Subject: Guide robot for our reception halls

We run visitor reception in hospitals and office buildings, and we operate and repair our own machines. We need a reception guide robot. It drives up to visitors, talks with them, shows information on a portrait touch screen at its chest, gestures with two arms and a head with a face display, leads people to a room and returns to charge. We would take 300 a year.

It works indoors on hard floors, 8 hours between charges. It should lead at 0.8 m/s or more, climb and park on 1:12 ramps, cross 10 mm sills and pass doors 800 mm clear. Keep it under 1,650 mm tall and 60 kg, so that two people can load it into a van. It must notice glass doors and downward steps.

The head should turn 40 degrees each way and nod 12 degrees up and down. The arms should rise 50 degrees forward. They carry nothing.

Visitors will lean on it and tug at it. A 50 N push at shoulder height or at an arm's tip, from any side, must not tip it over or break it. No fingers should be caught where head and arms move. The emergency stop must halt it within 0.5 m from full speed on the level, even if one contact fails. It must not roll away with a flat battery.

It has to take the 23.8 inch touch monitor we stock: 325 x 557 x 42 mm, 4.8 kg, VESA 100. Our docks have two sprung contacts, 119 and 137 mm above the floor, at 29.4 V.

Our technicians must reach fuses, boards and battery with hand tools while the robot stands.

A small robot workshop will build it. Its presses take no plastic part longer than half a metre, and it assembles by hand.

# The design

## What decides the design

A chest screen and a face at standing height make a tall, narrow machine that visitors push. I estimate 48 kg and size the running gear for 54 kg (530 N). The centre of mass should lie about 440 mm up and 32 mm ahead of the shoulder line. The load cases are:

- a 1:12 ramp: 530 / 12 = 44 N
- a 50 N push at the shoulders, 1,120 mm up
- 50 N at an arm's tip, 324 mm below its axis: 16 N m

## Choices weighed

| Choice | Alternative | Why it loses |
|---|---|---|
| Drive wheels and front castors on two bogies | Six wheels fixed to the body | At the foot of a ramp the tyres hang clear: 140 / 12 x 260 / 400 = 7.6 mm |
| | Sprung drive wheels between castors | 200 N of spring force on the tyres comes off the castors that keep the body upright |
| Steel chassis plate, 6 mm | Aluminium, 6 mm | About 6 kg less at the bottom lifts the centre of mass from 440 to about 490 mm |
| Inner column with loose shells | Load-bearing shells | The back must come off while the robot stands |
| Vacuum-formed large shells | Injection moulding | The torso shells are 822 mm tall; the presses stop at 500 |
| | Hand-laid glass fibre | Four shells a robot is 1,200 lay-ups a year |

## Keeping the tyres on the floor

Each milled bogie arm turns on a 16 mm pin in sintered bushes. The tyre is 75 mm behind the pin and the front castor's stem 85 mm ahead. At the foot of a ramp the bogie tilts 4.8 degrees and the body about 1, so 3.8 of the 4.5 degrees of travel are used. Rubber buffers end it. The body itself rests on the two pins and the rear castors, with no spring.

Each 175 mm hub motor has a spring-applied brake of 3 N m. Together they hold 2 x 3 / 0.0875 = 69 N, enough for the ramp without power. From 1 m/s they stop the robot in 48 / (2 x 69) = 0.35 m, or 0.39 m at 54 kg. Two drive relays stand in series, each worked through its own contact of the stop button. Either contact alone cuts the drives and applies the brakes.

## A column that stands without its skin

Two steel tubes, 25 x 40 x 2 mm, rise from the deck to the shoulders, with the cables between them. A 50 N push at the shoulders gives 50 x 932 / 5,170 = 9 MPa at their foot and bends them about 0.6 mm. The screen bracket has the VESA 100 holes and is welded to the tubes.

On top stands one bent frame with both shoulder drives and the neck, so one jig sets all three axes.

## What each axis needs and gets

| Axis | Needs | Gets |
|---|---|---|
| Wheels | 44 N on the ramp | 2 x 5 / 0.0875 = 114 N rated |
| Shoulder, -20 to +60 degrees | 0.8 kg x 9.81 x 0.10 m x sin 60 = 0.7 N m | 3.5 N m rated; 0.3 x 20 x 0.8 = 4.8 at most |
| Head pan, ±45 degrees | under 0.1 N m to reach 60 deg/s in 0.2 s | 1.5 N m rated; 0.18 x 5 x 0.8 x 3 = 2.16 at most |
| Head tilt, ±15 degrees | 1.8 kg x 9.81 x 0.09 m x sin 15 = 0.4 N m | 1 N m rated, 2.9 at stall |

The arm's weight and side loads go into two 6201 bearings, not into the gearhead. A 50 N side pull at the tip loads each with 16,200 / 16 = 1,010 N and the 12 mm shaft seat with 95 MPa. Two dowels, 32 mm apart, keep the arm's spine from slipping on the shaft: 16,200 / 32 = 506 N each. Pulled forward or back, the arm turns its gearmotor at about 23 N, until a cross pin meets the housing's lugs.

## Closing neck and shoulders

A plain neck would open and close a gap as the head nods. The neck cover therefore ends in a ball of 50 mm radius about the nod axis, inside an opening of 51.5 mm. The gap stays 1.5 mm at every angle.

Where a gap must change, ISO 13854 asks for 25 mm for a finger. The face's lower edge lies 62 mm ahead of the nod axis and 23.7 below it, and the axis 65 above the shoulder cap. Nodded down, the face keeps 65 - 62 x sin 15 - 23.7 x cos 15 = 26 mm. A neck 8 mm shorter would leave 18.

Arms that hug the torso at 6 mm would catch a finger too. Set 19 mm further out, they would clear its flanks by 25, but the slope of its shoulders by only about 21. They therefore stand 26 mm further out: 236 - 204 = 32 mm from the flanks. At the slope the nearest points lie 24 mm apart sideways and 12 in height, which makes 27. Each arm's two shells end in a cuff round the shaft and the light's lead. It reaches into the torso's hole, 37 mm in 40, so this gap stays 1.5 mm as well.

## Pieces and processes

| Pieces | Material | Process | What it asks of the shape |
|---|---|---|---|
| Base and torso shells | ABS, 3 mm | vacuum forming, routing | leaning walls; no bosses, so brackets and seam tabs are bonded in |
| Head, arms, shoulder caps, waist bands, neck cover | ABS | injection moulding | draft; thin walls; the longest, an arm shell, is 444 mm |
| Chassis plate, column | steel S235 | laser cutting; tubes sawn, column welded | pin holes place the rails for welding |
| Shoulder frame, stays, scanner stand | steel S235, zinc plated | laser cutting, bending | the frame's pilot and dowel holes finished after bending |
| Deck, board tray, arm spines, yoke, head brackets | aluminium 5052-H32 | laser cutting, bending where needed | threads straight in the thicker plates |
| Bogie arms, pivot blocks | aluminium 6061-T6 | milling | cut from flat bar |
| Bearing housings, neck sleeve, posts | aluminium 6061-T6 | turning | bearing seats from both ends |
| Shoulder shafts | steel 42CrMo4 | turning, milling | flats for arm and coupling |
| Pan gear; pinion | brass C360; stainless 303 | turning, hobbing | module 1, 66 and 22 teeth |
| Ultrasonic sensor seats | ABS | printing | tubes aimed level, ends shaped to the shell |

## Seeing, power and cables

A laser scanner looks out of a slot round the front of the base. Ultrasonic pairs find glass, a depth camera in the chest watches the way ahead from 0.7 m, and eight drop sensors guard the castors. Motors, drivers, host computer, screens, sensors, castors and the battery are bought.

The battery holds 25.2 V x 30 Ah = 756 Wh. At 80 W, nine tenths of it last 8.5 hours. Two raised brass strips on the dock panel meet the dock's contacts.

The harness rises through the deck, between the tubes and through the slot in the column's top. The head's two leads pass the neck's 16 mm bore. The leads of the torso's back and of the dock panel hang in loops, so either can be set aside before it is unplugged.

## Assembly and repair

Chassis, bogies and battery come first, then deck, column, the shoulder unit built at the bench, screen, board tray, head and arms. The shells go on last.

Four screws free the torso's back and open fuses and boards. Four more free the base's back. The battery then slides out between the stays, once dock panel, rear clamp and the sensor leads behind it are off. Wheels are the exception: their axle screws are reached from below, so the robot must be raised.

## Check against the brief

| Target | Verdict |
|---|---|
| 8 hours | Not shown: 8.5 by estimate, but a pack that has lost 6% of its capacity falls short. The average draw must be measured and a larger pack found |
| 0.8 m/s | Met: 655 deg/s on 87.5 mm is 1.0 m/s |
| 1:12 ramp, also with a flat battery | Met: 44 N against 114 N driving and 69 N braking |
| 10 mm sill | To be tested; from standstill I estimate a grip of 0.7, so it may need a run-up, or larger front castors |
| 800 mm door, 1,650 mm height | Met: 617 wide over the arms, 1,508 high |
| 60 kg | Met by estimate: 48, at most 54 |
| Glass and steps | To be tested; turning and reversing are limited to 0.2 m/s |
| Head and arm movement | Met: 45, 15 and 60 degrees |
| 50 N push at the shoulder | To be tested. At 48 kg castors start to lift near 50 N. With the body tipped onto its buffers it goes over at 471 x 156 / 1,120 = 66 N, but nose down on a ramp at 50 |
| 50 N at an arm | To be tested; shaft, bearings and dowels have margin: 95 MPa where the steel yields above 650, 1,010 N of 3,100 static, and 506 / (4 x 5) = 25 MPa in the spine |
| Fingers | Met at the neck's ball and the arms' cuffs, a steady 1.5 mm, and beside the arms, at least 27 against 25. Open under the face: 26 mm, but 25 at the stop bars, and the torso's shells can sit 1.5 mm higher. The bars must act at 14 degrees, which keeps 27, or 25.5 with the shells high, and the nod's range must end at 13, still past the 12 asked |
| Stop in 0.5 m, one contact failed | To be tested: 0.35 to 0.39 m of braking leaves the relays and brakes about 0.1 s to act |
| Monitor and dock | Met: opening 329 x 561 mm, VESA 100; strips at 119 and 137 mm, charging input for 29.4 V |
| Service while standing | Met for fuses, boards and battery |

The weakest point is a hard push on a parked robot. At 54 kg, pushed forward, the brakes slip before it goes over. At 48 kg the two forces, 69 and 66 N, are too close to rely on. On the level both lie about a third above the 50 N asked. Nose down on a 1:12 ramp, the centre of mass lies 440 / 12 = 37 mm further forward, which leaves 471 x (156 - 37) / 1,120 = 50 N and no margin. The brakes slip there at 69 - 39 = 30 N and let it roll while it is pushed. Before release the front castors must move further ahead and the brakes become stronger. From the side no brake gives way; there the line it tips over lies about 170 mm out, and it goes over near 471 x 170 / 1,120 = 71 N, or 56 N across a ramp. The test must include sudden pushes, which swing the body onto its buffers. There is also no bumper, so contact is avoided by the sensors alone, and a stop at a touch is missed. A padded contact strip must run round the base below the scanner's slot, leave the back free where the dock meets the brass strips, and break both circuits of the stop button. As braking takes up to 0.39 m, its blow to a shin at 1 m/s has to be tested.

Three things have to be worked out for the strip: the pad's depth, which hangs on that test; the width that the docks need left free; and the relay and leads by which it opens two circuits from both base shells. The model that follows doesn't have the strip, and I won't release it until it is in.

design.py (build123d, millimetres) builds the pieces and their assembly, and ends with product, the parts list, where each made piece names the folder of its shop programs. Its other words: bodies: what moves as one, the first standing still; joins: how the copies of a body hold; joints: a tree, each at 0 in the pose drawn; stops: copies that meet at the end of a range; couples: gears, screws, belts and cables; rolls: how it runs on the floor; cables: drawn only; order: each copy with the way it comes from, and how far; show: about six seconds of the product at work; along: threaded on before the wire is fixed; yearly: how many are made in a year; spec: the ratings, loads, sizes and flows of such a product; drives: what moves each axis; tools: tool points with their payload. Part 1 of 4:

FILE: design.py
"""Reception guide robot: drive base, column with chest screen, two swinging arms, pan and tilt head."""

import math
from bisect import bisect
from functools import cache
from itertools import accumulate

from build123d import *


# ---------------------------------------------------------------- sizes: the skin
SIDES = (1, -1)  # the robot's left and right
FORMED_WALL, MOULDED_WALL, ARM_WALL = 3, 2.5, 3
BOND, TAPE, LEAN = 0.2, 0.15, 0.05  # the bond line on a formed shell, and the tape under a pane or light; the slope of flanks at a seam

# z, half width, front y, back y, y of the half width, fullness front and back (2 an ellipse, 6 nearly square), lean of the flanks front and back
BASE_ROWS = [
    (25, 274, -307, 226, 60, 4.7, 3.3, 0.11, -0.08),
    (110, 269.5, -302.5, 221.5, 60, 4.7, 3.3, 0.11, -0.08),
    (165, 264, -297, 217, 58, 4.5, 3.3, 0.11, -0.08),
    (255, 243, -271, 204, 50, 3.7, 3.3, 0.10, -0.07),
    (320, 221, -242, 186, 35, 3.2, 3.3, 0.08, -0.05),
    (354, 205, -225, 160, 18, 3, 3.4, 0.06, 0),
    (373, 187, -213, 127, 0, 3, 3.5, 0.05, 0.05),
    (381, 178, -208, 111, -6, 3, 3.5, 0.05, 0.06),
]
BASE_BOTTOM, BASE_TOP, BASE_SEAM_Y, BASE_SEAM_GAP = 35, 379, -35, 2
SLOT_Z, SLOT_HEIGHT, SLOT_LENGTH, SLOT_R, SLOT_BACK_Y = 150, 26, 450, 9.5, -190
SONAR_X, SONAR_Z, SONAR_PITCH, SONAR_D, SONAR_HOLE = 135, 241, 26, 16, 16.5
SONAR_FRONT_Y, SONAR_BACK_Y, SONAR_EYE_L, SONAR_SEAT_D, SONAR_SEAT_FOOT = -246, 204, 12, 22, 4.5  # the eyes' faces, and the seats that aim them

# z, half width, front y, back y, fullness front and back
TORSO_ROWS = [
    (360, 188, -214, 128, 3, 3.5),
    (384, 188, -214, 128, 3, 3.5),
    (420, 181, -202, 124, 3.5, 3.6),
    (470, 181, -188, 125, 4.6, 3.7),
    (580, 193, -168, 130, 4.8, 3.8),
    (780, 202, -136, 130, 4.6, 3.8),
    (1030, 204, -95, 130, 4.2, 3.7),
    (1110, 202, -82, 112, 3.8, 3),
    (1160, 194, -75, 94, 3.3, 2.6),
    (1195, 178, -66, 79, 2.7, 2.4),
    (1218, 156, -59, 68, 2.3, 2.2),
    (1232, 120, -53, 59, 2, 2.1),
    (1241, 62, -44, 50, 2, 2),
    (1244, 36, -39, 45, 2, 2),
]
TORSO_BOTTOM, TORSO_TOP, TORSO_SEAM_GAP, BAND_BOTTOM, CAP_TOP, CAP_BOND = 398, 1220, 0.6, 375, 1243, 0.25
WAIST_LINE = [(0, 412), (132, 467), (230, 430)]  # x, z: the band's upper edge in front, mirrored about x = 0
WAIST_BACK_Z, WAIST_R, BAND_DRAFT = 448, 70, 0.012
COLLAR_Z, COLLAR_RISE, COLLAR_X = 1183, 22, 172  # the light's lower edge at the middle, and how far it rises by the shoulders
WAIST_LIGHT, COLLAR_LIGHT, LIGHT_DEPTH = 11, 12, 4
LEAD_HOLE, FRONT_LEADS_Z, BACK_LEADS_Z = 4, (422, 1189), (452, 1189)  # behind the lights

SCREEN_W, SCREEN_H, SCREEN_DEPTH, SCREEN_Y, SCREEN_Z, SCREEN_LEAN = 325, 557, 42, -130, 853, 9.3
SCREEN_R, SCREEN_PLAY, VESA = 4, 2, 100  # VESA 100, four M4
SURROUND, SURROUND_DEPTH, SURROUND_SLOPES, SURROUND_BLEND = 7, 56, (7, 45), 5
CHEST_WINDOW_W, CHEST_WINDOW_H, CHEST_WINDOW_R, CHEST_WINDOW_Z, PANE = 64, 20, 3, 1165, 3
STOP_BUTTON_Z, STOP_BUTTON_HOLE, RELEASE_X = 1015, 22.5, -70  # the key switch that lifts the brakes is beside it
VENT_W, VENT_PITCH = 5, 11
VENTS = [(-52, 655, 46, 5), (52, 655, 46, 5), (0, 755, 130, 5), (0, 930, 130, 5)]  # x, z, length, count

# z, outer x, inner x, front y, back y, fullness
ARM_ROWS = [
    (796, 278, 252, -19, 16, 2.4),
    (802, 288, 243, -33, 26, 2.8),
    (822, 295, 237, -43, 33, 3.2),
    (890, 298, 236, -45, 35, 3.4),
    (990, 301, 236, -44, 38, 3.3),
    (1100, 307, 236, -40, 42, 3),
    (1160, 308, 230, -38, 43, 2.9),
    (1200, 305, 214, -36, 42, 2.9),
    (1225, 296, 196, -32, 37, 2.9),
    (1236, 279, 200, -24, 27, 2.7),
    (1240, 260, 214, -15, 15, 2.4),
]
ARM_LIGHT_W, ARM_LIGHT_DEPTH, ARM_LIGHT_Z = 14, 6, (815, 1237)

# y, half width, bottom z, top z, corner radius
HEAD_ROWS = [
    (-48, 125, 1284, 1508, 52),
    (5, 122, 1287, 1498, 51),
    (50, 117, 1291, 1484, 50),
    (76, 109, 1297, 1472, 48),
    (89, 94, 1311, 1457, 42),
    (94, 70, 1334, 1434, 28),
]
FACE_Y, FACE_RIM, FACE_WALL, CAMERA_Z, CAMERA_D = -57, 3, 4.1, 1481, 14
DISPLAY_W, DISPLAY_H, DISPLAY_Z, DISPLAY_VIEW = 229, 149, 1396, (219, 138)  # 10.1 inch
NECK_Y, NECK_D, NECK_BOTTOM = 5, 72, 1246
BALL_R, BALL_GAP = 50, 1.5  # the neck ends in a ball about the nod's axis, so that the gap to the head never changes
BALL_RIM = [(10, 1293), (BALL_R + 2, 1307)]  # y from the axis, z: the rim dips at the sides for the screwdriver
CHIN_HALF, CHIN_TIP, CHIN_GAP = 57, (1285.7, 1287.6), 0.3  # the face frame's tongue closes the head round the ball's front

# ---------------------------------------------------------------- sizes: the base
CLEAR = {3: 3.4, 4: 4.5, 5: 5.5, 8: 9, 10: 11}  # clearance holes
FLOAT_HOLE, WASHER_D, WASHER_T = 7, 12, 1  # a shell's screws let it be set 1.5 each way
PITCH = {3: 0.5, 4: 0.7, 5: 0.8, 8: 1.25, 12: 1.75}
CHASSIS_Z, PLATE, CHASSIS_HALF, DECK_Z, DECK_T, DECK_HALF, DECK_BACK_Y = 65, 6, 255, 177, 5, 168, 108
CHASSIS_TOP, DECK_TOP = CHASSIS_Z + PLATE, DECK_Z + DECK_T
POST_LENGTH, POST_D, POST_THREAD = DECK_Z - CHASSIS_TOP, 20, 22
FOOT_POSTS = [(side * 112, y) for y in (-40, 90) for side in SIDES]
WHEEL_D, WHEEL_W, TRACK, AXLE_Y, AXLE_D, AXLE_FLATS = 175, 46, 400, -75, 16, 14
AXLE_Z = WHEEL_D / 2
BRAKE_D, BRAKE_SPAN, BRAKE_CAP_D, BRAKE_CAP_END = 76, (5, 27), 88, 32  # outward from the wheel's middle
# On each side a bogie arm carries the hub motor and the front castor. The body stands on the two pivots and the rear castors, with no spring under it.
# The tyres carry 200 N and the castors 330 N: none lifts under the brakes, 2 m/s2 of acceleration, or a push of 55 N at the shoulder.
BOGIE_X, BOGIE_W, BOGIE_TOP, AXLE_SQUEEZE = 150, 30, 113, 0.2
BOGIE_Z = AXLE_Z - AXLE_FLATS / 2 + AXLE_SQUEEZE  # the arm's underside
PIVOT_Y, PIVOT_Z, BOGIE_RANGE = -150, 97, 4.5  # the foot and the crest of a 1:12 ramp each take 3.8 degrees
TOE_Y, TOE_T, BOGIE_END_Y, ROOT_R = (-252, -212), 10, -25, 1  # the toe reaches down through the chassis to the castor
BUFFER_D, BUFFER_H, BUFFER_HOLE, BUFFER_Y = 16, 6, 6, (PIVOT_Y - 39, BOGIE_END_Y - 10)
BUFFERS = [(side * BOGIE_X, y) for side in SIDES for y in BUFFER_Y]
BOGIE_END_Z = round(CHASSIS_TOP + BUFFER_H + (BUFFER_Y[1] + BUFFER_D / 2 - PIVOT_Y) * math.tan(math.radians(BOGIE_RANGE)), 1)
PIVOT_D, BUSH_D, BUSH_L, BUSH_FLANGE_D, BUSH_FLANGE, END_PLAY = 16, 20, 12, 24, 2, 0.5
BLOCK, PIVOT_SEAT, PIVOT_HEAD, PIVOT_THREAD = (25, 35), 17, 3, 20
BLOCK_SCREWS, BLOCK_THREAD, BLOCK_DOWELS, BLOCK_DOWEL_DEPTH = [(-5, -10), (5, 10)], 18, [(-6, 11), (6, -11)], 7
BLOCK_X = BOGIE_X - BUSH_FLANGE - (BOGIE_W + END_PLAY + BLOCK[0]) / 2
PIVOT_L = PIVOT_SEAT + BOGIE_W + 2 * BUSH_FLANGE + END_PLAY
CAP_L, CAP_THREAD, CAP_HOLES = 46, 16, [(x, y) for x in (-8, 8) for y in (-15, 15)]
CASTORS = [(side * x, y) for x, y in ((BOGIE_X, -235), (165, 165)) for side in SIDES]
CASTOR_D, CASTOR_TRAIL, CASTOR_STEM, CASTOR_WINDOW = 50, 20, 25, (44, 56)
BATTERY, BATTERY_Y = (130, 200, 80), -10  # 7 x 6 cells of size 21700
CLAMP_T, CLAMP_W, CLAMP_FOOT, CLAMP_LIP, CLAMP_HOLES = 2, 50, 24, 18, [(15, -15), (15, 15)]
PAD_T, PAD_FITTED = 3, 2  # foam between clamps and battery
SCANNER_Y, SCANNER_Z, SCANNER_D, SCANNER_H = -254, 131, 76, 41
SCANNER_HOLES = [(x, y) for x in (-20, 20) for y in (-20, 20)]
STAND_T, STAND_HALF, STAND_DEPTH, STAND_FEET = 2, 42, 60, [(x, y) for x in (-54, 54) for y in (-18, 18)]
FLOOR_T, FLOOR_HALF, FLOOR_FLANGE, FLOOR_SCREWS = 1.5, 217, 22, [(x, SLOT_BACK_Y + 13) for x in (-160, -90, 90, 160)]
DROP_SENSORS = [(side * x, y) for x, y in ((123, -282), (215, -190)) for side in SIDES]  # nose and flanks; they look straight down
TAIL_SENSORS = [(side * x, y, -side * turn) for x, y, turn in ((110, 187, 0), (223, 151, 40)) for side in SIDES]  # x, y, heading: one on each side of a rear castor
TAIL_DIP, TAIL_SENSOR_Z, TAIL_EYE, TAIL_HOLE, DROP_SENSOR_L = 60, 10, 18, 20, 35  # they look out under the skirt, at the floor beyond the castor
TAIL_BRACKET_REACH, TAIL_BRACKET_FEET = 42, [(-7, -34), (7, -34)]
CONVERTER_Y, CONVERTER_HOLES = -180, [(-44, 0), (44, 0)]
DRIVER_Y, DRIVER_HOLES = -162, [(x, y) for x in (-70, 70) for y in (-35, 35)]
BOARD_T, SPACER = 1.6, 10
POWER_BOARD, BODY_BOARD, HOST_BOARD, BOARD_MARGIN = (170, 130), (90, 84), (146, 102), 5
POWER_BOARD_PROPS, DRIVE_FUSE_AT = [(6, -17), (-32, 48)], (-46, -36)  # spacers besides those at the corners; the fuse holder's peg
POWER_PLUGS = {"battery": (-68, -47), "wheels": (68, -47), "converter": (-34, -0.5), "joints": (70, -13), "dock": (-76, 13), "socket": (-76, 27), "switch": (-61.25, 53),
               "stop": (40, 53), "release": (60, 53), "left brake": (60, 40), "right brake": (72, 40), "bus": (-18.75, 53), "sensors": (13, 53)}
BODY_PLUGS = {"supply": (-24, -35), "fan": (20, -35), "host": (-20, 35), "drives": (-4, 35), "sensors": (13, 35),
              **{name: (-38, 21 - 14 * k) for k, name in enumerate(("left home", "right home", "pan home", "dock receiver"))},
              **{name: (38, 25 - 10 * k) for k, name in enumerate(("left light", "right light", "collar front", "collar back", "waist back", "waist front"))}}
DECK_WAYS = [(0, 23, 50), (98, -108, 32), (-98, -108, 32)]  # cable holes: x, y, diameter
BRACKET_W, BRACKET_H, BRACKET_DEPTH, BRACKET_BOSS, BRACKET_DRAFT, INSERT_D, INSERT_L = 30, 22, 21, 12, 4, 5, 8
FLANK_BRACKET_Y, NOSE_BRACKET_X = -230, 96
TAB_W, TAB_BOND, TAB_TONGUE, TAB_SLOPE, TAB_PITCH, BASE_TAB_LEVELS = 30, 18, 14, 10, 72, (125, 232)  # a pair of seam tabs stands about each level
STAY_T, STAY_W, STAY_REACH, STAY_SCREW_Z, STAY_LEAN, STAY_FEET = 3, 26, 32, 30, 3.5, [(-7, -22), (7, -22)]
DOCK_STAY_X, SHELL_STAY_X, EAR_X, EAR_W, EAR_SCREW_Z, EAR_LEAN = 80, 150, 70, 30, 27, 8  # the battery slides out between the stays
DOCK_Y, DOCK_W, DOCK_H, DOCK_T = 217, 2 * DOCK_STAY_X + STAY_W, 82, 3
DOCK_WINDOW, DOCK_WINDOW_Z, DOCK_WINDOW_R = (110, 68), 114, 8
STRIP_L, STRIP_W, STRIP_RISE, STRIP_T, STRIP_HOLES, STRIP_ROWS = 90, 12, 8, 1.5, 76, (48, 66)
SWITCH_AT, SWITCH_HOLE, SOCKET_AT, RECEIVER_AT = (-34, 24), (19.2, 12.9), (34, 24), (0, 24)

# ---------------------------------------------------------------- sizes: the column
TUBE_X, TUBE_W, TUBE_DEPTH, TUBE_WALL, RAIL_T, RAIL_H = 90, 25, 40, 2, 3, 30
TUBE_Y, TUBE_Z, COLUMN_TOP_Z, FRAME_T = RAIL_T + TUBE_DEPTH / 2, DECK_TOP + PLATE, 1073, 4
RAIL_LEVELS, SCREEN_BRACKET_T, SCREEN_BRACKET_H = (520, 735, 1030), 3, 140
BASE_RAIL_Z, BASE_RAIL_T, BASE_RAIL_H, BASE_RAIL_FOOT, BASE_RAIL_SWEEP, RAIL_END = 300, 4, 20, 50, 3, 8
JIG_PIN_D, SCREEN_PINS = 4, [(13, 790), (13, 890)]  # for welding, pins through the tubes place each rail, and the screen bracket at these y, z
RIVET_NUT_D, RIVET_NUT_HEAD = 6, 0.8
TRAY_Y, TRAY_T, TRAY_Z = RAIL_T + TUBE_DEPTH + RIVET_NUT_HEAD, 4, (402, 1005)
TRAY_BACK = TRAY_Y + TRAY_T
TRAY_SCREWS = [(side * TUBE_X, z) for z in (415, 590, 985) for side in SIDES]
BACK_POSTS = [(side * 45, z) for z in (593, 988) for side in SIDES]
BACK_POST_D, BACK_POST_LENGTH, BACK_POST_THREAD, BACK_Y = 12, 79, 10, 130
SPEAKERS, SPEAKER_EARS = [(x, z) for x, z, *_ in VENTS[:2]], 76
FAN_AT, FAN_HOLES, POWER_BOARD_AT, BODY_BOARD_AT, HOST_AT = (45, 755), 50, (0, 495), (-32, 755), (0, 885)
TRAY_WAY_D, TRAY_WAYS, TOP_WAY, TOP_WAY_Y = 32, (690, 815, 962), (100, 36), 14  # cable holes in the tray, by z, and the slot in the column's top
RAIL_TIES = [[(26, 9), (-22, 9)], [], [(40, 6), (-7, 6)]]  # on each rail: x and diameter of the bundles that are tied to it
TIE_W, TIE_T = 3.6, 1

# ---------------------------------------------------------------- sizes: shoulders and neck
SHOULDER_Z, SHOULDER_RANGE, SHOULDER_NOTCH = 1120, (-20, 60), 40  # it leaves 1.5 round the arm's cuff
FRAME_HALF, FRAME_DEPTH, FRAME_TOP, FRAME_FOOT = 118, 72, 1188, 27
FRAME_SCREWS = [(side * (FRAME_HALF + 16), y) for side in SIDES for y in (-22, 22)]
DEPTH_CAMERA, DEPTH_Y, DEPTH_Z, DEPTH_DIP = (60, 17, 11), -62, 1170, 30  # it sees the floor from 0.7 to 2.5 m before the nose
DEPTH_SCREWS, DEPTH_BRACKET_T, DEPTH_BRACKET_FEET = [(-22.5, 0), (22.5, 0)], 2, [(-40, -26), (40, -26)]
GEARHEAD_D, GEARHEAD_PILOT, GEARHEAD_CIRCLE, MOTOR_SHAFT, MOTOR_SHAFT_L = 36, 22, 28, 8, 20
BEARING_6201, BEARING_6805, BEARING_688 = (12, 18.4, 32, 10), (25, 28.8, 37, 7), (8, 10.6, 16, 5)  # bore, over the inner ring, outside, width
PRESS, PIN_PRESS, SLIP, STOP_D, STOP_L = 0.01, 0.03, 0.03, 4, 12
HOUSING_D, HOUSING_FLANGE_D, HOUSING_CIRCLE, HOUSING_FLANGE = 44, 64, 54, 5
HOUSING_DOWELS, DOWEL_D, DOWEL_L = [(28, 0), (-26, 0)], 4, 10  # at unequal radii, so that a housing goes on one way only
DOWEL_HOLES = (DOWEL_D + SLIP, DOWEL_D + 0.1)  # the first locates the housing, the second clocks it
HOUSING_L, SHOULDER_SEAT, HOME_GAP = 67, 41, 0.8
LUG_TOP, OVERTRAVEL, CROSS_PIN_Z, CROSS_PIN_D, CROSS_PIN_L = 75, 2, 72.5, 6, 30
COUPLING_D, COUPLING_L, COUPLING_HUB, COUPLING_Z, SHAFT_SEAT = 20, 30, 10, 6, MOTOR_SHAFT / 2 - 0.5  # jaw coupling, size 9
HOME_Z = COUPLING_Z + COUPLING_L - COUPLING_HUB / 2
COUPLING_SCREWS = (COUPLING_Z + COUPLING_HUB / 2, HOME_Z)
SHAFT_D, SHAFT_START, SHAFT_END, SHAFT_FLAT, SHAFT_HOLES = 20, COUPLING_Z + COUPLING_L - COUPLING_HUB, 172, 125, (142, 156)
SPINE_DOWELS, SPINE_DOWEL_L = (133, 165), 12  # along the shaft; they keep an arm that is pushed sideways from slipping on the flat
SPINE_T, SPINE_INNER_X = 5, 245
CUFF_D, CUFF_BORE, CUFF_X = 38, 34, (195.5, 242)  # the arm's cuff closes the torso's hole round the shaft and the light's lead
ARM_SCREWS = [(268, 1192), (269, 1040), (267, 862)]
NECK_SEAT, CAP_HOLE, PAN_PIN_Z = 34, 40, 3
NECK_FACE = FRAME_TOP + HOUSING_FLANGE
NECK_SCREW_ANGLES, PAN_STOP_ANGLE, PAN_RANGE, TILT_RANGE = (-125, -25, 25, 125), 56, 45, 15
MODULE, GEAR_TEETH, PINION_TEETH, BACKLASH = 1, 66, 22, 0.1
PAN_MOTOR_Y = NECK_Y + MODULE * (GEAR_TEETH + PINION_TEETH) / 2
GEAR_Z, GEAR_W, GEAR_H, GEAR_HUB_D, GEAR_SCREW_Z = 8, 8, 20, 44, 14
PINION_Z, PINION_HUB, PINION_H, PINION_HUB_D = 1191, 9, 19, 18
SLEEVE_D, SLEEVE_BORE, SLEEVE_TOP, SLEEVE_END, SLEEVE_CIRCLE, SLEEVE_FLAT = 30, 16, 80, -39, 23, 0.8
YOKE_Z, YOKE_T, YOKE_HALF, YOKE_W, YOKE_TOP, COVER_SCREWS = NECK_FACE + SLEEVE_TOP, 3, 30, 36, 1350, [(0, -26), (0, 26)]
TILT_Z, HORN_D, HORN_CIRCLE, YOKE_TIE_Z = 1308, 20, 14, 1341
STOP_BAR_D, STOP_BAR_THREAD, STOP_BARS = 8, 8, [(NECK_Y + way * 30, TILT_Z + 25) for way in SIDES]  # they meet the yoke's edges a degree past the nod's range
SERVO_HOLES = [(y, z) for y in (-9, 9) for z in (17, 31)]
CHEEK_X, CHEEK_T, CHEEK_FRONT_Y, CHEEK_BACK_Y, CHEEK_TOP = 33, 2, -40, 91.5, 1468
CHEEK_LUG, CHEEK_HEEL = 12, (-30, 1318)  # the lug reaches into the ball; at the heel the cheek clears its rim
FACE_SCREWS = [(60, 1313), (60, 1482)]
BACK_SCREWS = [(46, 1370), (46, 1402)]
MIC_X, MIC_Z, MIC_TILT, MIC_HOLE_CIRCLE, MIC_HOLE_D, CAMERA_EARS = 22, 1486.2, 14, 60, 2, 34  # the microphones lie parallel to the crown
GASKET_D, GASKET_BORE, GASKET_H = 12, 6, 8


# ---------------------------------------------------------------- lofted skins
def row_at(rows, s):
    """The row at s (0 to 1), on curves that pass through the given rows and never overshoot them."""
    steps = [math.hypot(b[0] - a[0], max(abs(v - u) for u, v in zip(a[1:4], b[1:4]))) for a, b in zip(rows, rows[1:])]
    rates = [[(v - u) / h for u, v in zip(a, b)] for a, b, h in zip(rows, rows[1:], steps)]
    slopes = [rates[0], *([2 * p * q / (p + q) if p * q > 0 else 0 for p, q in zip(a, b)] for a, b in zip(rates, rates[1:])), rates[-1]]
    run = [0, *accumulate(steps)]
    k = min(bisect(run, s * run[-1]), len(steps)) - 1
    t, h = (s * run[-1] - run[k]) / steps[k], steps[k]
    return [(1 + 2 * t) * (1 - t) ** 2 * a + t * (1 - t) ** 2 * h * p + t * t * (3 - 2 * t) * b + t * t * (t - 1) * h * q
            for a, b, p, q in zip(rows[k], rows[k + 1], slopes[k], slopes[k + 1])]


def station(rows, level):
    """The s at which the rows reach that level."""
    low, high = 0, 1
    for _ in range(30):
        middle = (low + high) / 2
        low, high = (middle, high) if row_at(rows, middle)[0] < level else (low, middle)
    return high


def arch(half, depth, n, lean, count):
    """Evenly spaced points (across, out) on half an outline, counter-clockwise. The flanks lean in by lean."""
    fine = []
    for k in range(241):
        c, s = math.cos(k * math.pi / 240), math.sin(k * math.pi / 240)
        r = (abs(c) ** n + abs(s) ** n) ** (-1 / n)
        fine.append((math.copysign(r, depth) * c * (half - lean * abs(depth) * r * s), r * s * depth))
    run = [0, *accumulate(math.dist(a, b) for a, b in zip(fine, fine[1:]))]
    spots = [(min(bisect(run, s := run[-1] * k / count), 240), s) for k in range(count + 1)]
    return [tuple(a + (b - a) * (s - run[i - 1]) / (run[i] - run[i - 1]) for a, b in zip(fine[i - 1], fine[i])) for i, s in spots]


def base_outline(row, side):
    z, half, front, back, mid, n_front, n_back, lean_front, lean_back = row
    bow, stern = arch(half, front - mid, n_front, lean_front, 26), arch(half, back - mid, n_back, lean_back, 20)
    return [Vector(x, mid + y, z) for x, y in (bow if side else bow[:-1] + stern[:-1])]


def torso_outline(row, side):
    z, half, front, back, n_front, n_back = row
    halves = {-1: arch(half, front, n_front, LEAN, 26), 1: arch(half, back, n_back, LEAN, 22)}
    return [Vector(x, y, z) for x, y in (halves[side] if side else halves[-1][:-1] + halves[1][:-1])]


def arm_outline(row, side):
    z, outer, inner, front, back, n = row
    return [Vector((outer + inner) / 2 + x, y, z) for x, y in arch((outer - inner) / 2, front if side < 0 else back, n, LEAN, 16)]


SKINS = {"base": (BASE_ROWS, base_outline), "torso": (TORSO_ROWS, torso_outline), "arm": (ARM_ROWS, arm_outline)}


def ring(name, s, grow=0, side=0):
    """The points of a section, moved within its plane so that the surface grows by that much."""
    rows, outline = SKINS[name]
    here, further, points = outline(row_at(rows, s), side), outline(row_at(rows, s + 1e-4), side), []
    for i, point in enumerate(here):
        rim = side and i in (0, len(here) - 1)
        along = (here[1] - point if i == 0 else point - here[-2]) if rim else here[(i + 1) % len(here)] - here[i - 1]
        normal = along.cross(further[i] - point).normalized()
        way = Vector(normal.X, 0 if rim else normal.Y, 0)
        points.append(point + way * (grow / way.dot(way)))
    return points


@cache
def skin(name, start, end, grow=0, side=0, count=20, pinch=0):
    """A smooth solid between two levels, grown by that much. side: -1 the front half, 1 the back half, 0 all. pinch drafts its ends."""
    first, last = (station(SKINS[name][0], level) for level in (start, end))
    sections = []
    for k in range(count):
        share = k / (count - 1)
        points = [p + Vector(0, 0, pinch * abs(p.Y) * (1 - 2 * share)) for p in ring(name, first + (last - first) * share, grow, side)]
        curve = Edge.make_spline(points, periodic=not side, parameters=list(range(len(points) + (not side))))
        sections.append(Wire([curve, Edge.make_line(points[-1], points[0])] if side else [curve]))
    return Solid.make_loft(sections)


def hit(solid, start, way):
    """Where a line from start first meets the solid, and the surface's normal there."""
    spots = solid.find_intersection_points(Axis(start, way))
    return min((s for s in spots if (s[0] - Vector(start)).dot(Vector(way)) > 0), key=lambda s: (s[0] - Vector(start)).length)


def wall_plane(solid, start, way):
    """The plane that touches the solid where that line meets it; its x is level."""
    point, normal = hit(solid, start, way)
    return Plane(origin=point, z_dir=normal, x_dir=Vector(0, 0, 1).cross(normal))


def seated(room, plane, spots):
    """The plane, moved along its z until the first of these points on it all but touches the room's wall."""
    return plane.offset(min(plane.to_local_coords(hit(room, plane.from_local_coords((*at, -10)), plane.z_dir)[0]).Z for at in spots) - 0.03)


def arcs(points):
    """Arcs through an odd number of points."""
    return [Edge.make_three_point_arc(*points[k:k + 3]) for k in range(0, len(points) - 2, 2)]


def closed(*runs):
    """A face bounded by runs of edges and single points, joined by straight lines."""
    ends = [(run[0] @ 0, run[-1] @ 1) if isinstance(run, list) else (Vector(run), Vector(run)) for run in runs]
    lines = [Edge.make_line(a[1], b[0]) for a, b in zip(ends, ends[1:] + ends[:1])]
    return Face(Wire([edge for run in runs if isinstance(run, list) for edge in run] + lines))


# ---------------------------------------------------------------- features that many pieces share
def on(point, up=(0, 0, 1), across=None):
    """A place whose z axis points along up."""
    return Plane(origin=point, z_dir=up, x_dir=across or ((0, 0, 1) if abs(Vector(up).normalized().X) > 0.99 else Vector(1, 0, 0) - Vector(up) * Vector(up).X / Vector(up).length ** 2)).location


def circle_of(diameter, angles=(45, 135, 225, 315)):
    return [(diameter / 2 * math.cos(math.radians(a)), diameter / 2 * math.sin(math.radians(a))) for a in angles]


def corners(size, margin=BOARD_MARGIN):
    return [(x * (size[0] / 2 - margin), y * (size[1] / 2 - margin)) for x in (-1, 1) for y in (-1, 1)]


def shifted(points, x=0, y=0):
    return [(a + x, b + y) for a, b in points]


def rod(d, start, end, at=(0, 0)):
    return Solid.make_cylinder(d / 2, end - start, Plane((*at, start)))


def slab(x, y, z):
    """A block between two values on each axis."""
    (x0, x1), (y0, y1), (z0, z1) = sorted(x), sorted(y), sorted(z)
    return Solid.make_box(x1 - x0, y1 - y0, z1 - z0, Plane((x0, y0, z0)))


def cone(d, height, draft, at=(0, 0, 0), way=(0, 0, 1)):
    """A boss or core pin that narrows along way."""
    return Solid.make_cone(d / 2, d / 2 - height * math.tan(math.radians(draft)), height, Plane(origin=at, z_dir=way))


def turned(outside, inside=()):
    """A round piece from its outer and inner profiles, as (diameter, z) with z rising."""
    inside = inside or [(0, outside[0][1]), (0, outside[-1][1])]
    with BuildPart() as part:
        with BuildSketch(Plane.XZ):
            Polygon(*[(d / 2, z) for d, z in [*outside, *inside[::-1]]], align=None)
        revolve(axis=Axis.Z)
    return part.part


def plain(d, start, end, edge=0.5):
    """The profile of a plain diameter with chamfered ends; a negative edge gives a bore's."""
    return [(d - 2 * edge, start), (d, start + abs(edge)), (d, end - abs(edge)), (d - 2 * edge, end)]


def tapped(d, depth):
    """A blind tapped hole along -z, drilled three pitches deeper than its thread."""
    core, deep = d - PITCH[d], depth + 3 * PITCH[d]
    return turned([(0.01, -deep - 0.3 * core), (core, -deep), (core, -depth), (d, -depth), (d, 0)])


def folded(plane, line, t, start, end):
    """Sheet of thickness t, bent to an inner radius of t (1.5 t from 5 mm), along a middle line drawn in plane."""
    inner = t if t < 5 else 1.5 * t
    points, flanks, radii = [Vector(p) for p in line], ([], []), {}
    ways = [(b - a).normalized() for a, b in zip(points, points[1:])]
    for k, point in enumerate(points):
        near = ways[max(k - 1, 0):k + 1]
        left = sum((Vector(-way.Y, way.X) for way in near), Vector()) * (t / 2 / (1 + near[0].dot(near[1]) if len(near) == 2 else 1))
        for flank, hand in zip(flanks, (1, -1)):
            flank.append(point + left * hand)
            if len(near) == 2:
                radii[tuple(flank[-1])] = inner if near[0].cross(near[1]).Z * hand > 0 else inner + t
    with BuildPart() as part:
        with BuildSketch(plane.offset(start)) as section:
            outline = flanks[1] + flanks[0][::-1]
            Polygon(*outline, align=None)
            for corner, radius in radii.items():
                fillet(section.vertices().sort_by_distance(corner)[0], radius)
        extrude(amount=end - start, dir=plane.z_dir)
    return part.part


def hat(half, height, foot, t, depth):
    """A hat section in the XZ plane that stands on z = 0; half and height are taken outside."""
    x, top = half - t / 2, height - t / 2
    return folded(Plane.XZ, [(-half - foot, t / 2), (-x, t / 2), (-x, top), (x, top), (x, t / 2), (half + foot, t / 2)], t, -depth / 2, depth / 2)


def holes(d, points):
    """Round holes in the sketch that is being drawn."""
    with Locations(*points):
        Circle(d / 2, mode=Mode.SUBTRACT)


def pierce(d, points, plane=Plane.XY, depth=None):
    """Holes in the piece that is being built: right through, or to that depth on each side of plane."""
    with Locations(plane), Locations(*points):
        Hole(d / 2, depth)


def socket(at, way, size=(8, 4), across=None):
    """The room of a keyed socket that opens along way."""
    x, y = size[0] / 2, size[1] / 2
    return on(at, way, across) * Solid.extrude(closed((-x, -y, 0), (x, -y, 0), (x, y - 1, 0), (x - 1, y, 0), (-x, y, 0)), (0, 0, -5))


def tie_slots(d):
    """A sketch of the two slots for a cable tie round a bundle of that diameter, which runs along y."""
    with BuildSketch(mode=Mode.PRIVATE) as slots:
        with Locations(*[(way * (d / 2 + 1.5), 0) for way in SIDES]):
            RectangleRounded(3, TIE_W + 2.4, 0.8)
    return slots.sketch


def gear_outline(teeth):
    """An involute spur gear of 20 degrees, with a tooth on +x."""
    pitch = MODULE * teeth / 2
    base, root, tip = pitch * math.cos(math.radians(20)), pitch - 1.25 * MODULE, pitch + MODULE
    involute = lambda r: math.tan(a := math.acos(min(base / r, 1))) - a
    half = lambda r: (math.pi * MODULE / 2 - BACKLASH) / (2 * pitch) + involute(pitch) - involute(r)
    start = max(base, root)
    radii, edges = [start, (start + pitch) / 2, pitch, (pitch + tip) / 2, tip], []
    for k in range(teeth):
        spot = lambda r, hand, tooth=k: Vector(r, 0).rotate(Axis.Z, math.degrees(2 * math.pi * tooth / teeth + hand * half(r)))
        edges += [Edge.make_spline([spot(r, hand) for r in radii]) for hand in (-1, 1)]
        edges += [Edge.make_line(spot(tip, -1), spot(tip, 1)), Edge.make_line(spot(root, 1), spot(root, -1, k + 1))]
        edges += [Edge.make_line(spot(root, hand), spot(start, hand)) for hand in (-1, 1) if start > root]
    return Face(Wire(edges))


# ---------------------------------------------------------------- formed shells: their outsides lie on the tool, and carry the trim
SCREEN = Plane(origin=(0, SCREEN_Y, SCREEN_Z), x_dir=(1, 0, 0), z_dir=(0, -math.cos(math.radians(SCREEN_LEAN)), math.sin(math.radians(SCREEN_LEAN))))
DOCK = Plane(origin=(0, DOCK_Y, CHASSIS_TOP), x_dir=(-1, 0, 0), z_dir=(0, math.cos(math.radians(STAY_LEAN)), math.sin(math.radians(STAY_LEAN))))
BACKWARD = Plane(origin=(0, 0, 0), x_dir=(1, 0, 0), z_dir=(0, -1, 0))  # its x and y are the robot's x and z


def base_skin(grow=0, side=0):
    return skin("base", BASE_ROWS[0][0], BASE_ROWS[-1][0], grow, side, count=34)


def torso_skin(side, grow=0):
    return skin("torso", TORSO_BOTTOM - 16, TORSO_TOP + 7, grow, side, count=68)


# Two pairs look level and straight ahead
SONARS = [on((side * SONAR_X, SONAR_FRONT_Y, SONAR_Z), (0, -1, 0)) for side in SIDES] + [on((0, SONAR_BACK_Y, SONAR_Z), (0, 1, 0), (-1, 0, 0))]
SONAR_EYES = [(-SONAR_PITCH / 2, 0), (SONAR_PITCH / 2, 0)]


def flange_face(screw_z, lean):
    """The outer face of a stay's flange, about its screw."""
    return Plane(origin=(0, 0, screw_z), x_dir=(-1, 0, 0), z_dir=(0, math.cos(math.radians(lean)), math.sin(math.radians(lean))))


@cache
def against_back(x, z, screw_z, lean, width):
    """Where a stay whose foot is at z stands, with its flange against the base's back shell."""
    room = base_skin(-FORMED_WALL)
    point, normal = hit(room, (x, 0, z + screw_z), (0, 1, 0))
    place = Location((point.X, point.Y, z), -math.degrees(math.atan2(normal.X, normal.Y)))
    face = Plane(place * flange_face(screw_z, lean).location)
    gap = seated(room, face, [(way * width / 2, up) for way in SIDES for up in (6 - screw_z, 10)]).to_local_coords(face.origin).Z
    return place * Pos(0, -gap / math.cos(math.radians(lean)), 0)


def shell_stays():
    return [against_back(side * SHELL_STAY_X, CHASSIS_TOP, STAY_SCREW_Z, STAY_LEAN, STAY_W) for side in SIDES]


def deck_ears():
    return [against_back(side * EAR_X, DECK_Z, EAR_SCREW_Z, EAR_LEAN, EAR_W) for side in SIDES]


@cache
def base_back_screws():
    """On the outside of the base's back shell: two screws go into stays, two into the deck's ears."""
    faces = [Plane(place * flange_face(*flange).location) for places, flange in ((shell_stays(), (STAY_SCREW_Z, STAY_LEAN)), (deck_ears(), (EAR_SCREW_Z, EAR_LEAN))) for place in places]
    return [face.offset((hit(base_skin(), face.origin, face.z_dir)[0] - face.origin).length + 0.02) for face in faces]


def base_shell(side):
    with BuildPart() as part:
        add(base_skin(0, min(side, 0)))
        add(slab((-300, 300), (BASE_SEAM_Y + side * BASE_SEAM_GAP / 2, side * 400), (BASE_BOTTOM, BASE_TOP)), mode=Mode.INTERSECT)
        add(base_skin(-FORMED_WALL, min(side, 0)), mode=Mode.SUBTRACT)
        for place in SONARS:
            if place.position.Y * side > 0:
                pierce(SONAR_HOLE, SONAR_EYES, Plane(place), 3 * SONAR_EYE_L)
    return part.part


def make_sonar_seat(k):
    """k: 0 left, 1 right, 2 rear. Two tubes hold a sensor by its eyes; their ends are shaped to the shell, and bonded to it on two pins through its holes."""
    with BuildPart() as part:
        with BuildSketch(Plane.XY.offset(-SONAR_EYE_L)):
            Rectangle(SONAR_PITCH, SONAR_D)
        extrude(amount=SONAR_SEAT_FOOT)
        with BuildSketch(Plane.XY.offset(-SONAR_EYE_L)):
            with Locations(*SONAR_EYES):
                Circle(SONAR_SEAT_D / 2)
        extrude(amount=4 * SONAR_EYE_L)
        pierce(SONAR_HOLE, SONAR_EYES)
        add(SONARS[k].inverse() * base_skin(-FORMED_WALL - BOND), mode=Mode.INTERSECT)
    return part.part


def make_base_front():
    with BuildPart() as part:
        add(base_shell(-1))
        with BuildSketch(BACKWARD):  # the scanner's slot; a rolled lip would not leave the forming tool, so its edge is routed
            with Locations((0, SLOT_Z + SLOT_HEIGHT / 2)):
                RectangleRounded(SLOT_LENGTH, SLOT_HEIGHT, SLOT_R)
        extrude(amount=400, mode=Mode.SUBTRACT)
    return part.part


def make_base_back():
    with BuildPart() as part:
        add(base_shell(1))
        with BuildSketch(BACKWARD):  # the dock panel's window
            with Locations((0, DOCK_WINDOW_Z)):
                RectangleRounded(*DOCK_WINDOW, DOCK_WINDOW_R)
        extrude(amount=-300, mode=Mode.SUBTRACT)
        for place in base_back_screws():
            pierce(FLOAT_HOLE, [(0, 0)], place, 6)
    return part.part


def screen_frame(grow=0):
    """The raised frame round the chest screen. It runs out into the shell, steeply at the sides and gently above and below."""
    with BuildPart() as part:
        for depth in (-grow, SURROUND_DEPTH):
            across, up = (SURROUND + depth * math.tan(slope) + grow / math.cos(slope) for slope in map(math.radians, SURROUND_SLOPES))
            with BuildSketch(SCREEN.offset(-depth)):
                RectangleRounded(SCREEN_W + 2 * across, SCREEN_H + 2 * up, 12 + 1.5 * grow + depth)
        loft(ruled=True)
        fillet(part.faces().sort_by(Axis(SCREEN.origin, SCREEN.z_dir))[-1].edges(), 6 + grow)
    return part.part


def framed(front, grow=0):
    """A skin of the torso's front, with the screen's frame blended into it."""
    with BuildPart() as part:
        add(front)
        add(screen_frame(grow))
        fillet(part.edges(Select.NEW), SURROUND_BLEND - grow)
    return part.part


def torso_body(side, grow=0):
    return framed(torso_skin(side, grow), grow) if side < 0 else torso_skin(side, grow)


@cache
def chest_window_place():
    return Plane(origin=hit(torso_skin(-1), (0, -300, CHEST_WINDOW_Z), (0, 1, 0))[0], x_dir=SCREEN.x_dir, z_dir=SCREEN.z_dir)


def torso_shell(side):
    with BuildPart() as part:
        add(torso_body(side))
        add(slab((-300, 300), (side * TORSO_SEAM_GAP / 2, side * 300), (TORSO_BOTTOM, TORSO_TOP)), mode=Mode.INTERSECT)
        add(torso_body(side, -FORMED_WALL), mode=Mode.SUBTRACT)
        pierce(SHOULDER_NOTCH, [(0, SHOULDER_Z)], Plane.YZ)
    return part.part


def make_torso_front():
    with BuildPart() as part:
        add(torso_shell(-1))
        with BuildSketch(SCREEN):
            RectangleRounded(SCREEN_W + 2 * SCREEN_PLAY, SCREEN_H + 2 * SCREEN_PLAY, SCREEN_R + SCREEN_PLAY)
        with BuildSketch(chest_window_place()):
            RectangleRounded(CHEST_WINDOW_W + 2 * BOND, CHEST_WINDOW_H + 2 * BOND, CHEST_WINDOW_R + BOND)
        extrude(amount=10, both=True, mode=Mode.SUBTRACT)
        pierce(LEAD_HOLE, [(0, z) for z in FRONT_LEADS_Z], BACKWARD)
    return part.part


def vent_slots():
    return [(x, z + (k - (count - 1) / 2) * VENT_PITCH, length) for x, z, length, count in VENTS for k in range(count)]


def make_torso_back():
    with BuildPart() as part:
        add(torso_shell(1))
        with BuildSketch(BACKWARD.offset(-100)):
            for x, z, length in vent_slots():
                with Locations((x, z)):
                    SlotOverall(length, VENT_W)
            with Locations(*BACK_POSTS):
                Circle(FLOAT_HOLE / 2)
            with Locations((0, STOP_BUTTON_Z), (RELEASE_X, STOP_BUTTON_Z)):
                Circle(STOP_BUTTON_HOLE / 2)
        extrude(amount=-50, mode=Mode.SUBTRACT)
        pierce(LEAD_HOLE, [(0, z) for z in BACK_LEADS_Z], BACKWARD)
    return part.part


# ---------------------------------------------------------------- waist band, cap and their lights
def under_waist_line(side, lift=0):
    """All that lies under the band's upper edge, which falls a little away from the seam for draft."""
    line = [(-x, z) for x, z in WAIST_LINE[:0:-1]] + WAIST_LINE if side < 0 else [(-230, WAIST_BACK_Z), (230, WAIST_BACK_Z)]
    with BuildPart() as part:
        with BuildSketch(BACKWARD) as outline:
            Polygon((230, 300), *[(x, z + lift) for x, z in line[::-1]], (-230, 300), align=None)
            if side < 0:
                fillet([corner for corner in outline.vertices() if abs(corner.X) < 200], WAIST_R)
        extrude(amount=260, dir=(0, side, -BAND_DRAFT))
    return part.part


def waist_skin(side, grow):
    return skin("torso", TORSO_ROWS[0][0], 490, grow, side, count=12)


def band_blank(side):
    """The band before it is hollowed."""
    with BuildPart() as part:
        add(waist_skin(side, BOND + MOULDED_WALL))
        add(under_waist_line(side), mode=Mode.INTERSECT)
        split(bisect_by=Plane(origin=(0, 0, BAND_BOTTOM), z_dir=(0, -side * BAND_DRAFT, 1)))
        add(slab((-300, 300), (side * TORSO_SEAM_GAP / 2, side * 300), (300, 500)), mode=Mode.INTERSECT)
    return part.part


def make_waist_band(side):
    with BuildPart() as part:
        add(band_blank(side))
        add(waist_skin(side, BOND), mode=Mode.SUBTRACT)
    return part.part


def make_waist_light(side):
    with BuildPart() as part:
        add(waist_skin(side, LIGHT_DEPTH))
        add(under_waist_line(side, WAIST_LIGHT), mode=Mode.INTERSECT)
        add(under_waist_line(side, 0.1), mode=Mode.SUBTRACT)
        add(slab((-300, 300), (side * TORSO_SEAM_GAP / 2, side * 300), (300, 500)), mode=Mode.INTERSECT)
        add(waist_skin(side, TAPE), mode=Mode.SUBTRACT)
    return part.part


def over_collar_line(lift=0):
    """All that lies above the collar's line, which dips like a necklace before and behind."""
    radius = (COLLAR_X ** 2 + COLLAR_RISE ** 2) / (2 * COLLAR_RISE)
    return Solid.make_cylinder(radius, 400, Plane(origin=(0, -200, COLLAR_Z + lift + radius), x_dir=(0, 0, 1), z_dir=(0, 1, 0)))


def shoulder_skin(grow, top):
    return skin("torso", COLLAR_Z - 8, top, grow, count=16)


def cap_blank(side):
    with BuildPart() as part:
        add(shoulder_skin(CAP_BOND + MOULDED_WALL, CAP_TOP))
        add(over_collar_line(COLLAR_LIGHT), mode=Mode.INTERSECT)
        add(slab((-300, 300), (side * TORSO_SEAM_GAP / 2, side * 300), (1100, 1300)), mode=Mode.INTERSECT)
    return part.part


def cap_room():
    return shoulder_skin(CAP_BOND, CAP_TOP - MOULDED_WALL)


def cap_pin():
    return cone(CAP_HOLE, MOULDED_WALL, 1, (0, NECK_Y, CAP_TOP - MOULDED_WALL))


def make_shoulder_cap(side):
    """Each half is bonded to its torso shell, so that a shell comes off with head and arms in place."""
    with BuildPart() as part:
        add(cap_blank(side))
        add([cap_room(), cap_pin()], mode=Mode.SUBTRACT)
    return part.part


def make_collar_light(side):
    with BuildPart() as part:
        add(skin("torso", COLLAR_Z - 8, CAP_TOP - 10, LIGHT_DEPTH, side, count=16))
        add(over_collar_line(), mode=Mode.INTERSECT)
        add(over_collar_line(COLLAR_LIGHT - 0.1), mode=Mode.SUBTRACT)
        add(slab((-300, 300), (side * 0.1, side * 300), (1100, 1300)), mode=Mode.INTERSECT)
        add(skin("torso", COLLAR_Z - 8, CAP_TOP - 10, TAPE, side, count=16), mode=Mode.SUBTRACT)
    return part.part


# ---------------------------------------------------------------- arms, drawn for the left side
def arm_skin(side, wall=0):
    return skin("arm", ARM_ROWS[0][0] + wall, ARM_ROWS[-1][0] - wall, -wall, side, count=44, pinch=0.04)


def arm_edge(grow, y=0):
    """Points along the arm's outer edge where the light runs, moved outward by grow."""
    first, last = (station(ARM_ROWS, z) for z in ARM_LIGHT_Z)
    points = []
    for share in (0, 0.04, 0.1, 0.2, 0.32, 0.44, 0.56, 0.66, 0.75, 0.81, 0.86, 0.9, 0.935, 0.97, 1):
        (z, x, *_), (z1, x1, *_) = (row_at(ARM_ROWS, first + (last - first) * share + step) for step in (0, 1e-3))
        points.append(Vector(x, y, z) + Vector(z1 - z, 0, x - x1).normalized() * grow)
    return points


def arm_strip(inner, outer, y):
    return closed(arcs(arm_edge(outer, y)), arcs(arm_edge(inner, y)[::-1]))


def arm_cuff(side, d):
    """Half a round about the shaft, from the torso's hole to behind the arm's wall."""
    start, end = CUFF_X
    return Solid.make_cone(d / 2 - 0.5, d / 2, end - start, Plane(origin=(start, 0, SHOULDER_Z), z_dir=(1, 0, 0))) & slab((0, 300), (0, side * 50), (1000, 1200))


def arm_notches(side):
    """What is left open at the seam: the light's groove and the way for the shaft."""
    groove = Solid.make_loft([arm_strip(-ARM_LIGHT_DEPTH - spread, 4 + spread, y).outer_wire() for y, spread in ((0, 0.8), (side * (ARM_LIGHT_W / 2 + 0.2), 0.4))], True)
    return [groove, arm_cuff(side, CUFF_BORE)]


def arm_bosses(side):
    """Screw bosses that clamp the spine: in front for the thread, behind as wells for the heads."""
    d, draft = (8.6, 0.5) if side < 0 else (14, 0.7)
    return [cone(d, 48, draft, (x, side * (SPINE_T / 2 + 48), z), (0, -side, 0)) for x, z in ARM_SCREWS]


def arm_pins(side):
    if side < 0:
        return [cone(3.5, -hit(arm_skin(side, ARM_WALL), (x, -100, z), (0, 1, 0))[0].Y - 2, 0.5, (x, 0, z), (0, -1, 0)) for x, z in ARM_SCREWS]
    floor = SPINE_T / 2 + MOULDED_WALL
    return [cone(9.8, 46, 0.7, (x, floor + 46, z), (0, -1, 0)).fuse(cone(4.7, 4, 1, (x, SPINE_T / 2 + 4, z), (0, -1, 0))) for x, z in ARM_SCREWS]


@cache
def arm_room(side):
    return arm_skin(side, ARM_WALL).cut(*arm_bosses(side))


@cache
def make_arm_shell(side, hand):
    """side: -1 the front half, 1 the back half. hand: 1 left, -1 right."""
    with BuildPart() as part:
        if hand < 0:
            add(make_arm_shell(side, 1))
            mirror(about=Plane.YZ, mode=Mode.REPLACE)
        else:
            add([arm_skin(side), arm_cuff(side, CUFF_D)])
            add(arm_room(side), mode=Mode.SUBTRACT)
            add(arm_notches(side), mode=Mode.SUBTRACT)
            add(arm_pins(side), mode=Mode.SUBTRACT)
    return part.part


def make_arm_light():
    with BuildPart() as part:
        extrude(arm_strip(-ARM_LIGHT_DEPTH, 0.3, 0), amount=ARM_LIGHT_W / 2, both=True)
    return part.part


def make_arm_spine():
    edge = arm_edge(-ARM_LIGHT_DEPTH)
    with BuildPart() as part:
        extrude(closed(arcs(edge), (SPINE_INNER_X, 0, edge[-1].Z), (SPINE_INNER_X, 0, edge[0].Z)), amount=SPINE_T / 2, both=True)
        pierce(CLEAR[4], ARM_SCREWS + [(FRAME_HALF + z, SHOULDER_Z) for z in SHAFT_HOLES], BACKWARD)
        for d, z in zip(DOWEL_HOLES, SPINE_DOWELS):
            pierce(d, [(FRAME_HALF + z, SHOULDER_Z)], BACKWARD)
        with BuildSketch(BACKWARD):
            with Locations((269, 951)):
                SlotOverall(140, 24, rotation=90)
        extrude(amount=SPINE_T, both=True, mode=Mode.SUBTRACT)
    return part.part


# ---------------------------------------------------------------- head
def head_section(row, grow=0):
    y, half, bottom, top, radius = row
    with BuildSketch(BACKWARD.offset(-y)) as section:
        with Locations((0, (bottom + top) / 2)):
            RectangleRounded(2 * (half + grow), top - bottom + 2 * grow, radius + grow)
    return section.sketch.face()


def head_skin(wall=0):
    last, sections = station(HEAD_ROWS, HEAD_ROWS[-1][0] - wall), []
    for k in range(14):
        row, further = (row_at(HEAD_ROWS, last * k / 13 + step) for step in (0, 1e-4))
        sections.append(head_section(row, -wall * math.hypot(1, (further[1] - row[1]) / (further[0] - row[0]))).outer_wire())
    return Solid.make_loft(sections)


def head_slice(y0, grow0, y1, grow1):
    """A drafted slice with the face's outline."""
    return Solid.make_loft([head_section((y, *HEAD_ROWS[0][1:]), grow).outer_wire() for y, grow in ((y0, grow0), (y1, grow1))], True)


def ball(radius, at=(0, NECK_Y, TILT_Z)):
    return Solid.make_sphere(radius, Plane(origin=at, x_dir=(0, -1, 0), z_dir=(0, 0, 1)))


def neck_opening():
    """The notch in the back shell's underside, for the chin and the ball's rear half."""
    front, half, low = HEAD_ROWS[0][0], CHIN_HALF + CHIN_GAP, HEAD_ROWS[0][2] - 6
    return Solid.extrude(closed((half, front, low), (half - 1, NECK_Y, low), (1 - half, NECK_Y, low), (-half, front, low)), (0, 0, 22)) + ball(BALL_R + BALL_GAP)


def head_back_pins():
    return [cone(CLEAR[3], 4, 1, (side * x, CHEEK_BACK_Y + 4, z), (0, -1, 0)) for side in SIDES for x, z in BACK_SCREWS]


MICS = Plane(Location((0, NECK_Y, MIC_Z), (-MIC_TILT, 0, 0)))
MIC_HOLES = circle_of(MIC_HOLE_CIRCLE, range(30, 360, 60))

def make_head_back():
    with BuildPart() as part:
        add(head_skin())
        add(head_skin(MOULDED_WALL), mode=Mode.SUBTRACT)
        add([neck_opening(), *head_back_pins()], mode=Mode.SUBTRACT)
        pierce(MIC_HOLE_D, MIC_HOLES, MICS, 20)
    return part.part


FACE_FLOOR = FACE_Y + PANE + TAPE
FACE_BACK = FACE_FLOOR + MOULDED_WALL


def face_blank():
    """The face frame's front: its rim, and the rebate for the window."""
    with BuildPart() as part:
        add(head_slice(FACE_Y, -0.3, HEAD_ROWS[0][0], 0))
        add(head_slice(FACE_Y - 1, 0.1 - FACE_RIM, FACE_FLOOR, -FACE_RIM), mode=Mode.SUBTRACT)
    return part.part


def face_room():
    """The hollow behind the face frame, with a radius where floor and rim meet."""
    with BuildPart() as part:
        add(head_slice(FACE_BACK, -FACE_WALL - 0.1, HEAD_ROWS[0][0], -FACE_WALL))
        fillet(part.faces().sort_by(Axis.Y)[0].edges(), MOULDED_WALL / 2)
    return part.part


def face_lip():
    """It enters the head's back shell, and is left out at the neck."""
    y = HEAD_ROWS[0][0]
    with BuildPart() as part:
        add(head_slice(y, -2.9, y + 2.5, -3.3))
        add(head_slice(y, -FACE_WALL, y + 2.5, 0.1 - FACE_WALL), mode=Mode.SUBTRACT)
        add(slab((-CHIN_HALF - 3, CHIN_HALF + 3), (y, y + 3), (1278, 1298)), mode=Mode.SUBTRACT)
    return part.part


def chin():
    """A drafted tongue with the front half of the opening for the ball."""
    y, _, bottom, *_ = HEAD_ROWS[0]
    with BuildPart() as part:
        for level, half, (low, high) in ((y, CHIN_HALF, (bottom, bottom + FACE_WALL)), (NECK_Y - CHIN_GAP, CHIN_HALF - 1, CHIN_TIP)):
            with BuildSketch(BACKWARD.offset(-level)):
                with Locations((0, (low + high) / 2)):
                    Rectangle(2 * half, high - low)
        loft(ruled=True)
        add(ball(BALL_R + BALL_GAP), mode=Mode.SUBTRACT)
    return part.part


def face_bosses():
    """Bosses for the head brackets and the camera."""
    spots = [(side * x, z, CHEEK_FRONT_Y) for side in SIDES for x, z in FACE_SCREWS] + [(side * CAMERA_EARS / 2, CAMERA_Z, FACE_BACK + 8) for side in SIDES]
    return [cone(6, y - FACE_BACK, 1, (x, FACE_BACK, z), (0, 1, 0)) - cone(2.4, y - FACE_BACK, 0.5, (x, y, z), (0, -1, 0)) for x, z, y in spots]


def face_openings():
    with BuildPart() as part:
        with BuildSketch(BACKWARD.offset(-FACE_FLOOR)):
            with Locations((0, DISPLAY_Z)):
                RectangleRounded(*DISPLAY_VIEW, 2)
            with Locations((0, CAMERA_Z)):
                Circle(CAMERA_D / 2 + 0.3)
        extrude(amount=-MOULDED_WALL)
    return part.part


def make_head_front():
    with BuildPart() as part:
        add(face_blank())
        add([face_room(), face_openings()], mode=Mode.SUBTRACT)
        add([face_lip(), chin(), *face_bosses()])
    return part.part


def make_face_window():
    _, half, bottom, top, radius = HEAD_ROWS[0]
    less = FACE_RIM + 0.5
    with BuildPart() as part:
        with BuildSketch():
            with Locations((0, (bottom + top) / 2 - DISPLAY_Z)):
                RectangleRounded(2 * (half - less), top - bottom - 2 * less, radius - less)
            holes(CAMERA_D + 0.6, [(0, CAMERA_Z - DISPLAY_Z)])
        extrude(amount=PANE)
    return part.part


def make_chest_window():
    with BuildPart() as part:
        with BuildSketch():
            RectangleRounded(CHEST_WINDOW_W, CHEST_WINDOW_H, CHEST_WINDOW_R)
        extrude(amount=PANE)
    return part.part


COVER_WALL, COVER_R, BALL_AT = 2, 1, (0, 0, TILT_Z - NECK_BOTTOM)  # inside corners have this radius, and the outside one wall more


def under_ball_rim(half=70, bottom=-20):
    """All that lies under the neck cover's rim."""
    rim = shifted([*BALL_RIM, (half, BALL_RIM[-1][1])], y=-NECK_BOTTOM)
    with BuildPart() as part:
        with BuildSketch(Plane.YZ):
            Polygon((-half, bottom), (half, bottom), *rim[::-1], *[(-y, z) for y, z in rim], align=None)
        extrude(amount=half, both=True)
    return part.part


def neck_cover_blank(wall=0):
    height = YOKE_Z + 5 - NECK_BOTTOM
    with BuildPart() as part:
        add(cone(NECK_D - 2 * wall, height - wall, 1, (0, 0, height), (0, 0, -1)))
        fillet(part.faces().sort_by(Axis.Z)[0].edges(), COVER_R + COVER_WALL - wall)
        add(ball(BALL_R - wall, BALL_AT))
        fillet(part.edges(Select.NEW), COVER_R + wall)
        add(under_ball_rim(), mode=Mode.INTERSECT)
    return part.part


def neck_cover_room():
    height = YOKE_Z - NECK_BOTTOM - COVER_WALL
    bosses = [cone(6, height, 0.7, (*at, COVER_WALL)) - cone(2.4, 16, 0.5, (*at, COVER_WALL + height), (0, 0, -1)) for at in COVER_SCREWS]
    return neck_cover_blank(COVER_WALL).cut(*bosses).fuse(cone(SLEEVE_D + 1, COVER_WALL, 2, (0, 0, COVER_WALL), (0, 0, -1)))


def make_neck_cover():
    with BuildPart() as part:
        add(neck_cover_blank())
        add(neck_cover_room(), mode=Mode.SUBTRACT)
    return part.part


def bracket_bore():
    """The room of the moulded-in insert, and the way for the screw's tip above it."""
    return rod(INSERT_D, 0, INSERT_L, (0, BRACKET_BOSS)), rod(CLEAR[4], INSERT_L, INSERT_L + 1, (0, BRACKET_BOSS))


def make_shell_bracket():
    """Bonded to a shell by its sloping back, on a fixture that holds it by the insert and the shell by its outside; a screw comes from under its foot."""
    slope, foot = math.tan(math.radians(BRACKET_DRAFT)), MOULDED_WALL
    with BuildPart() as part:
        with BuildSketch(Plane.YZ):
            Polygon((0, 0), (BRACKET_DEPTH, 0), (BRACKET_DEPTH - 0.1, foot), (3.6, foot), (3.4, BRACKET_H), (BRACKET_H * slope, BRACKET_H), align=None)
        extrude(amount=BRACKET_W / 2, both=True)
        with BuildSketch(Plane.XZ):
            Polygon((-BRACKET_W / 2, 0), (BRACKET_W / 2, 0), (BRACKET_W / 2 - 0.4, BRACKET_H), (0.4 - BRACKET_W / 2, BRACKET_H), align=None)
        extrude(amount=-BRACKET_DEPTH, mode=Mode.INTERSECT)
        for side in SIDES:
            with BuildSketch(Plane.XY.offset(foot)):
                with Locations((side * 11, 10)):
                    Rectangle(1.8, 15)
            with BuildSketch(Plane.XY.offset(BRACKET_H - 3)):
                with Locations((side * 11, 3.5)):
                    Rectangle(1.3, 1.4)
            loft()
        add(cone(10, INSERT_L + 1, 1, (0, BRACKET_BOSS, 0)))
        add(bracket_bore(), mode=Mode.SUBTRACT)
    return part.part
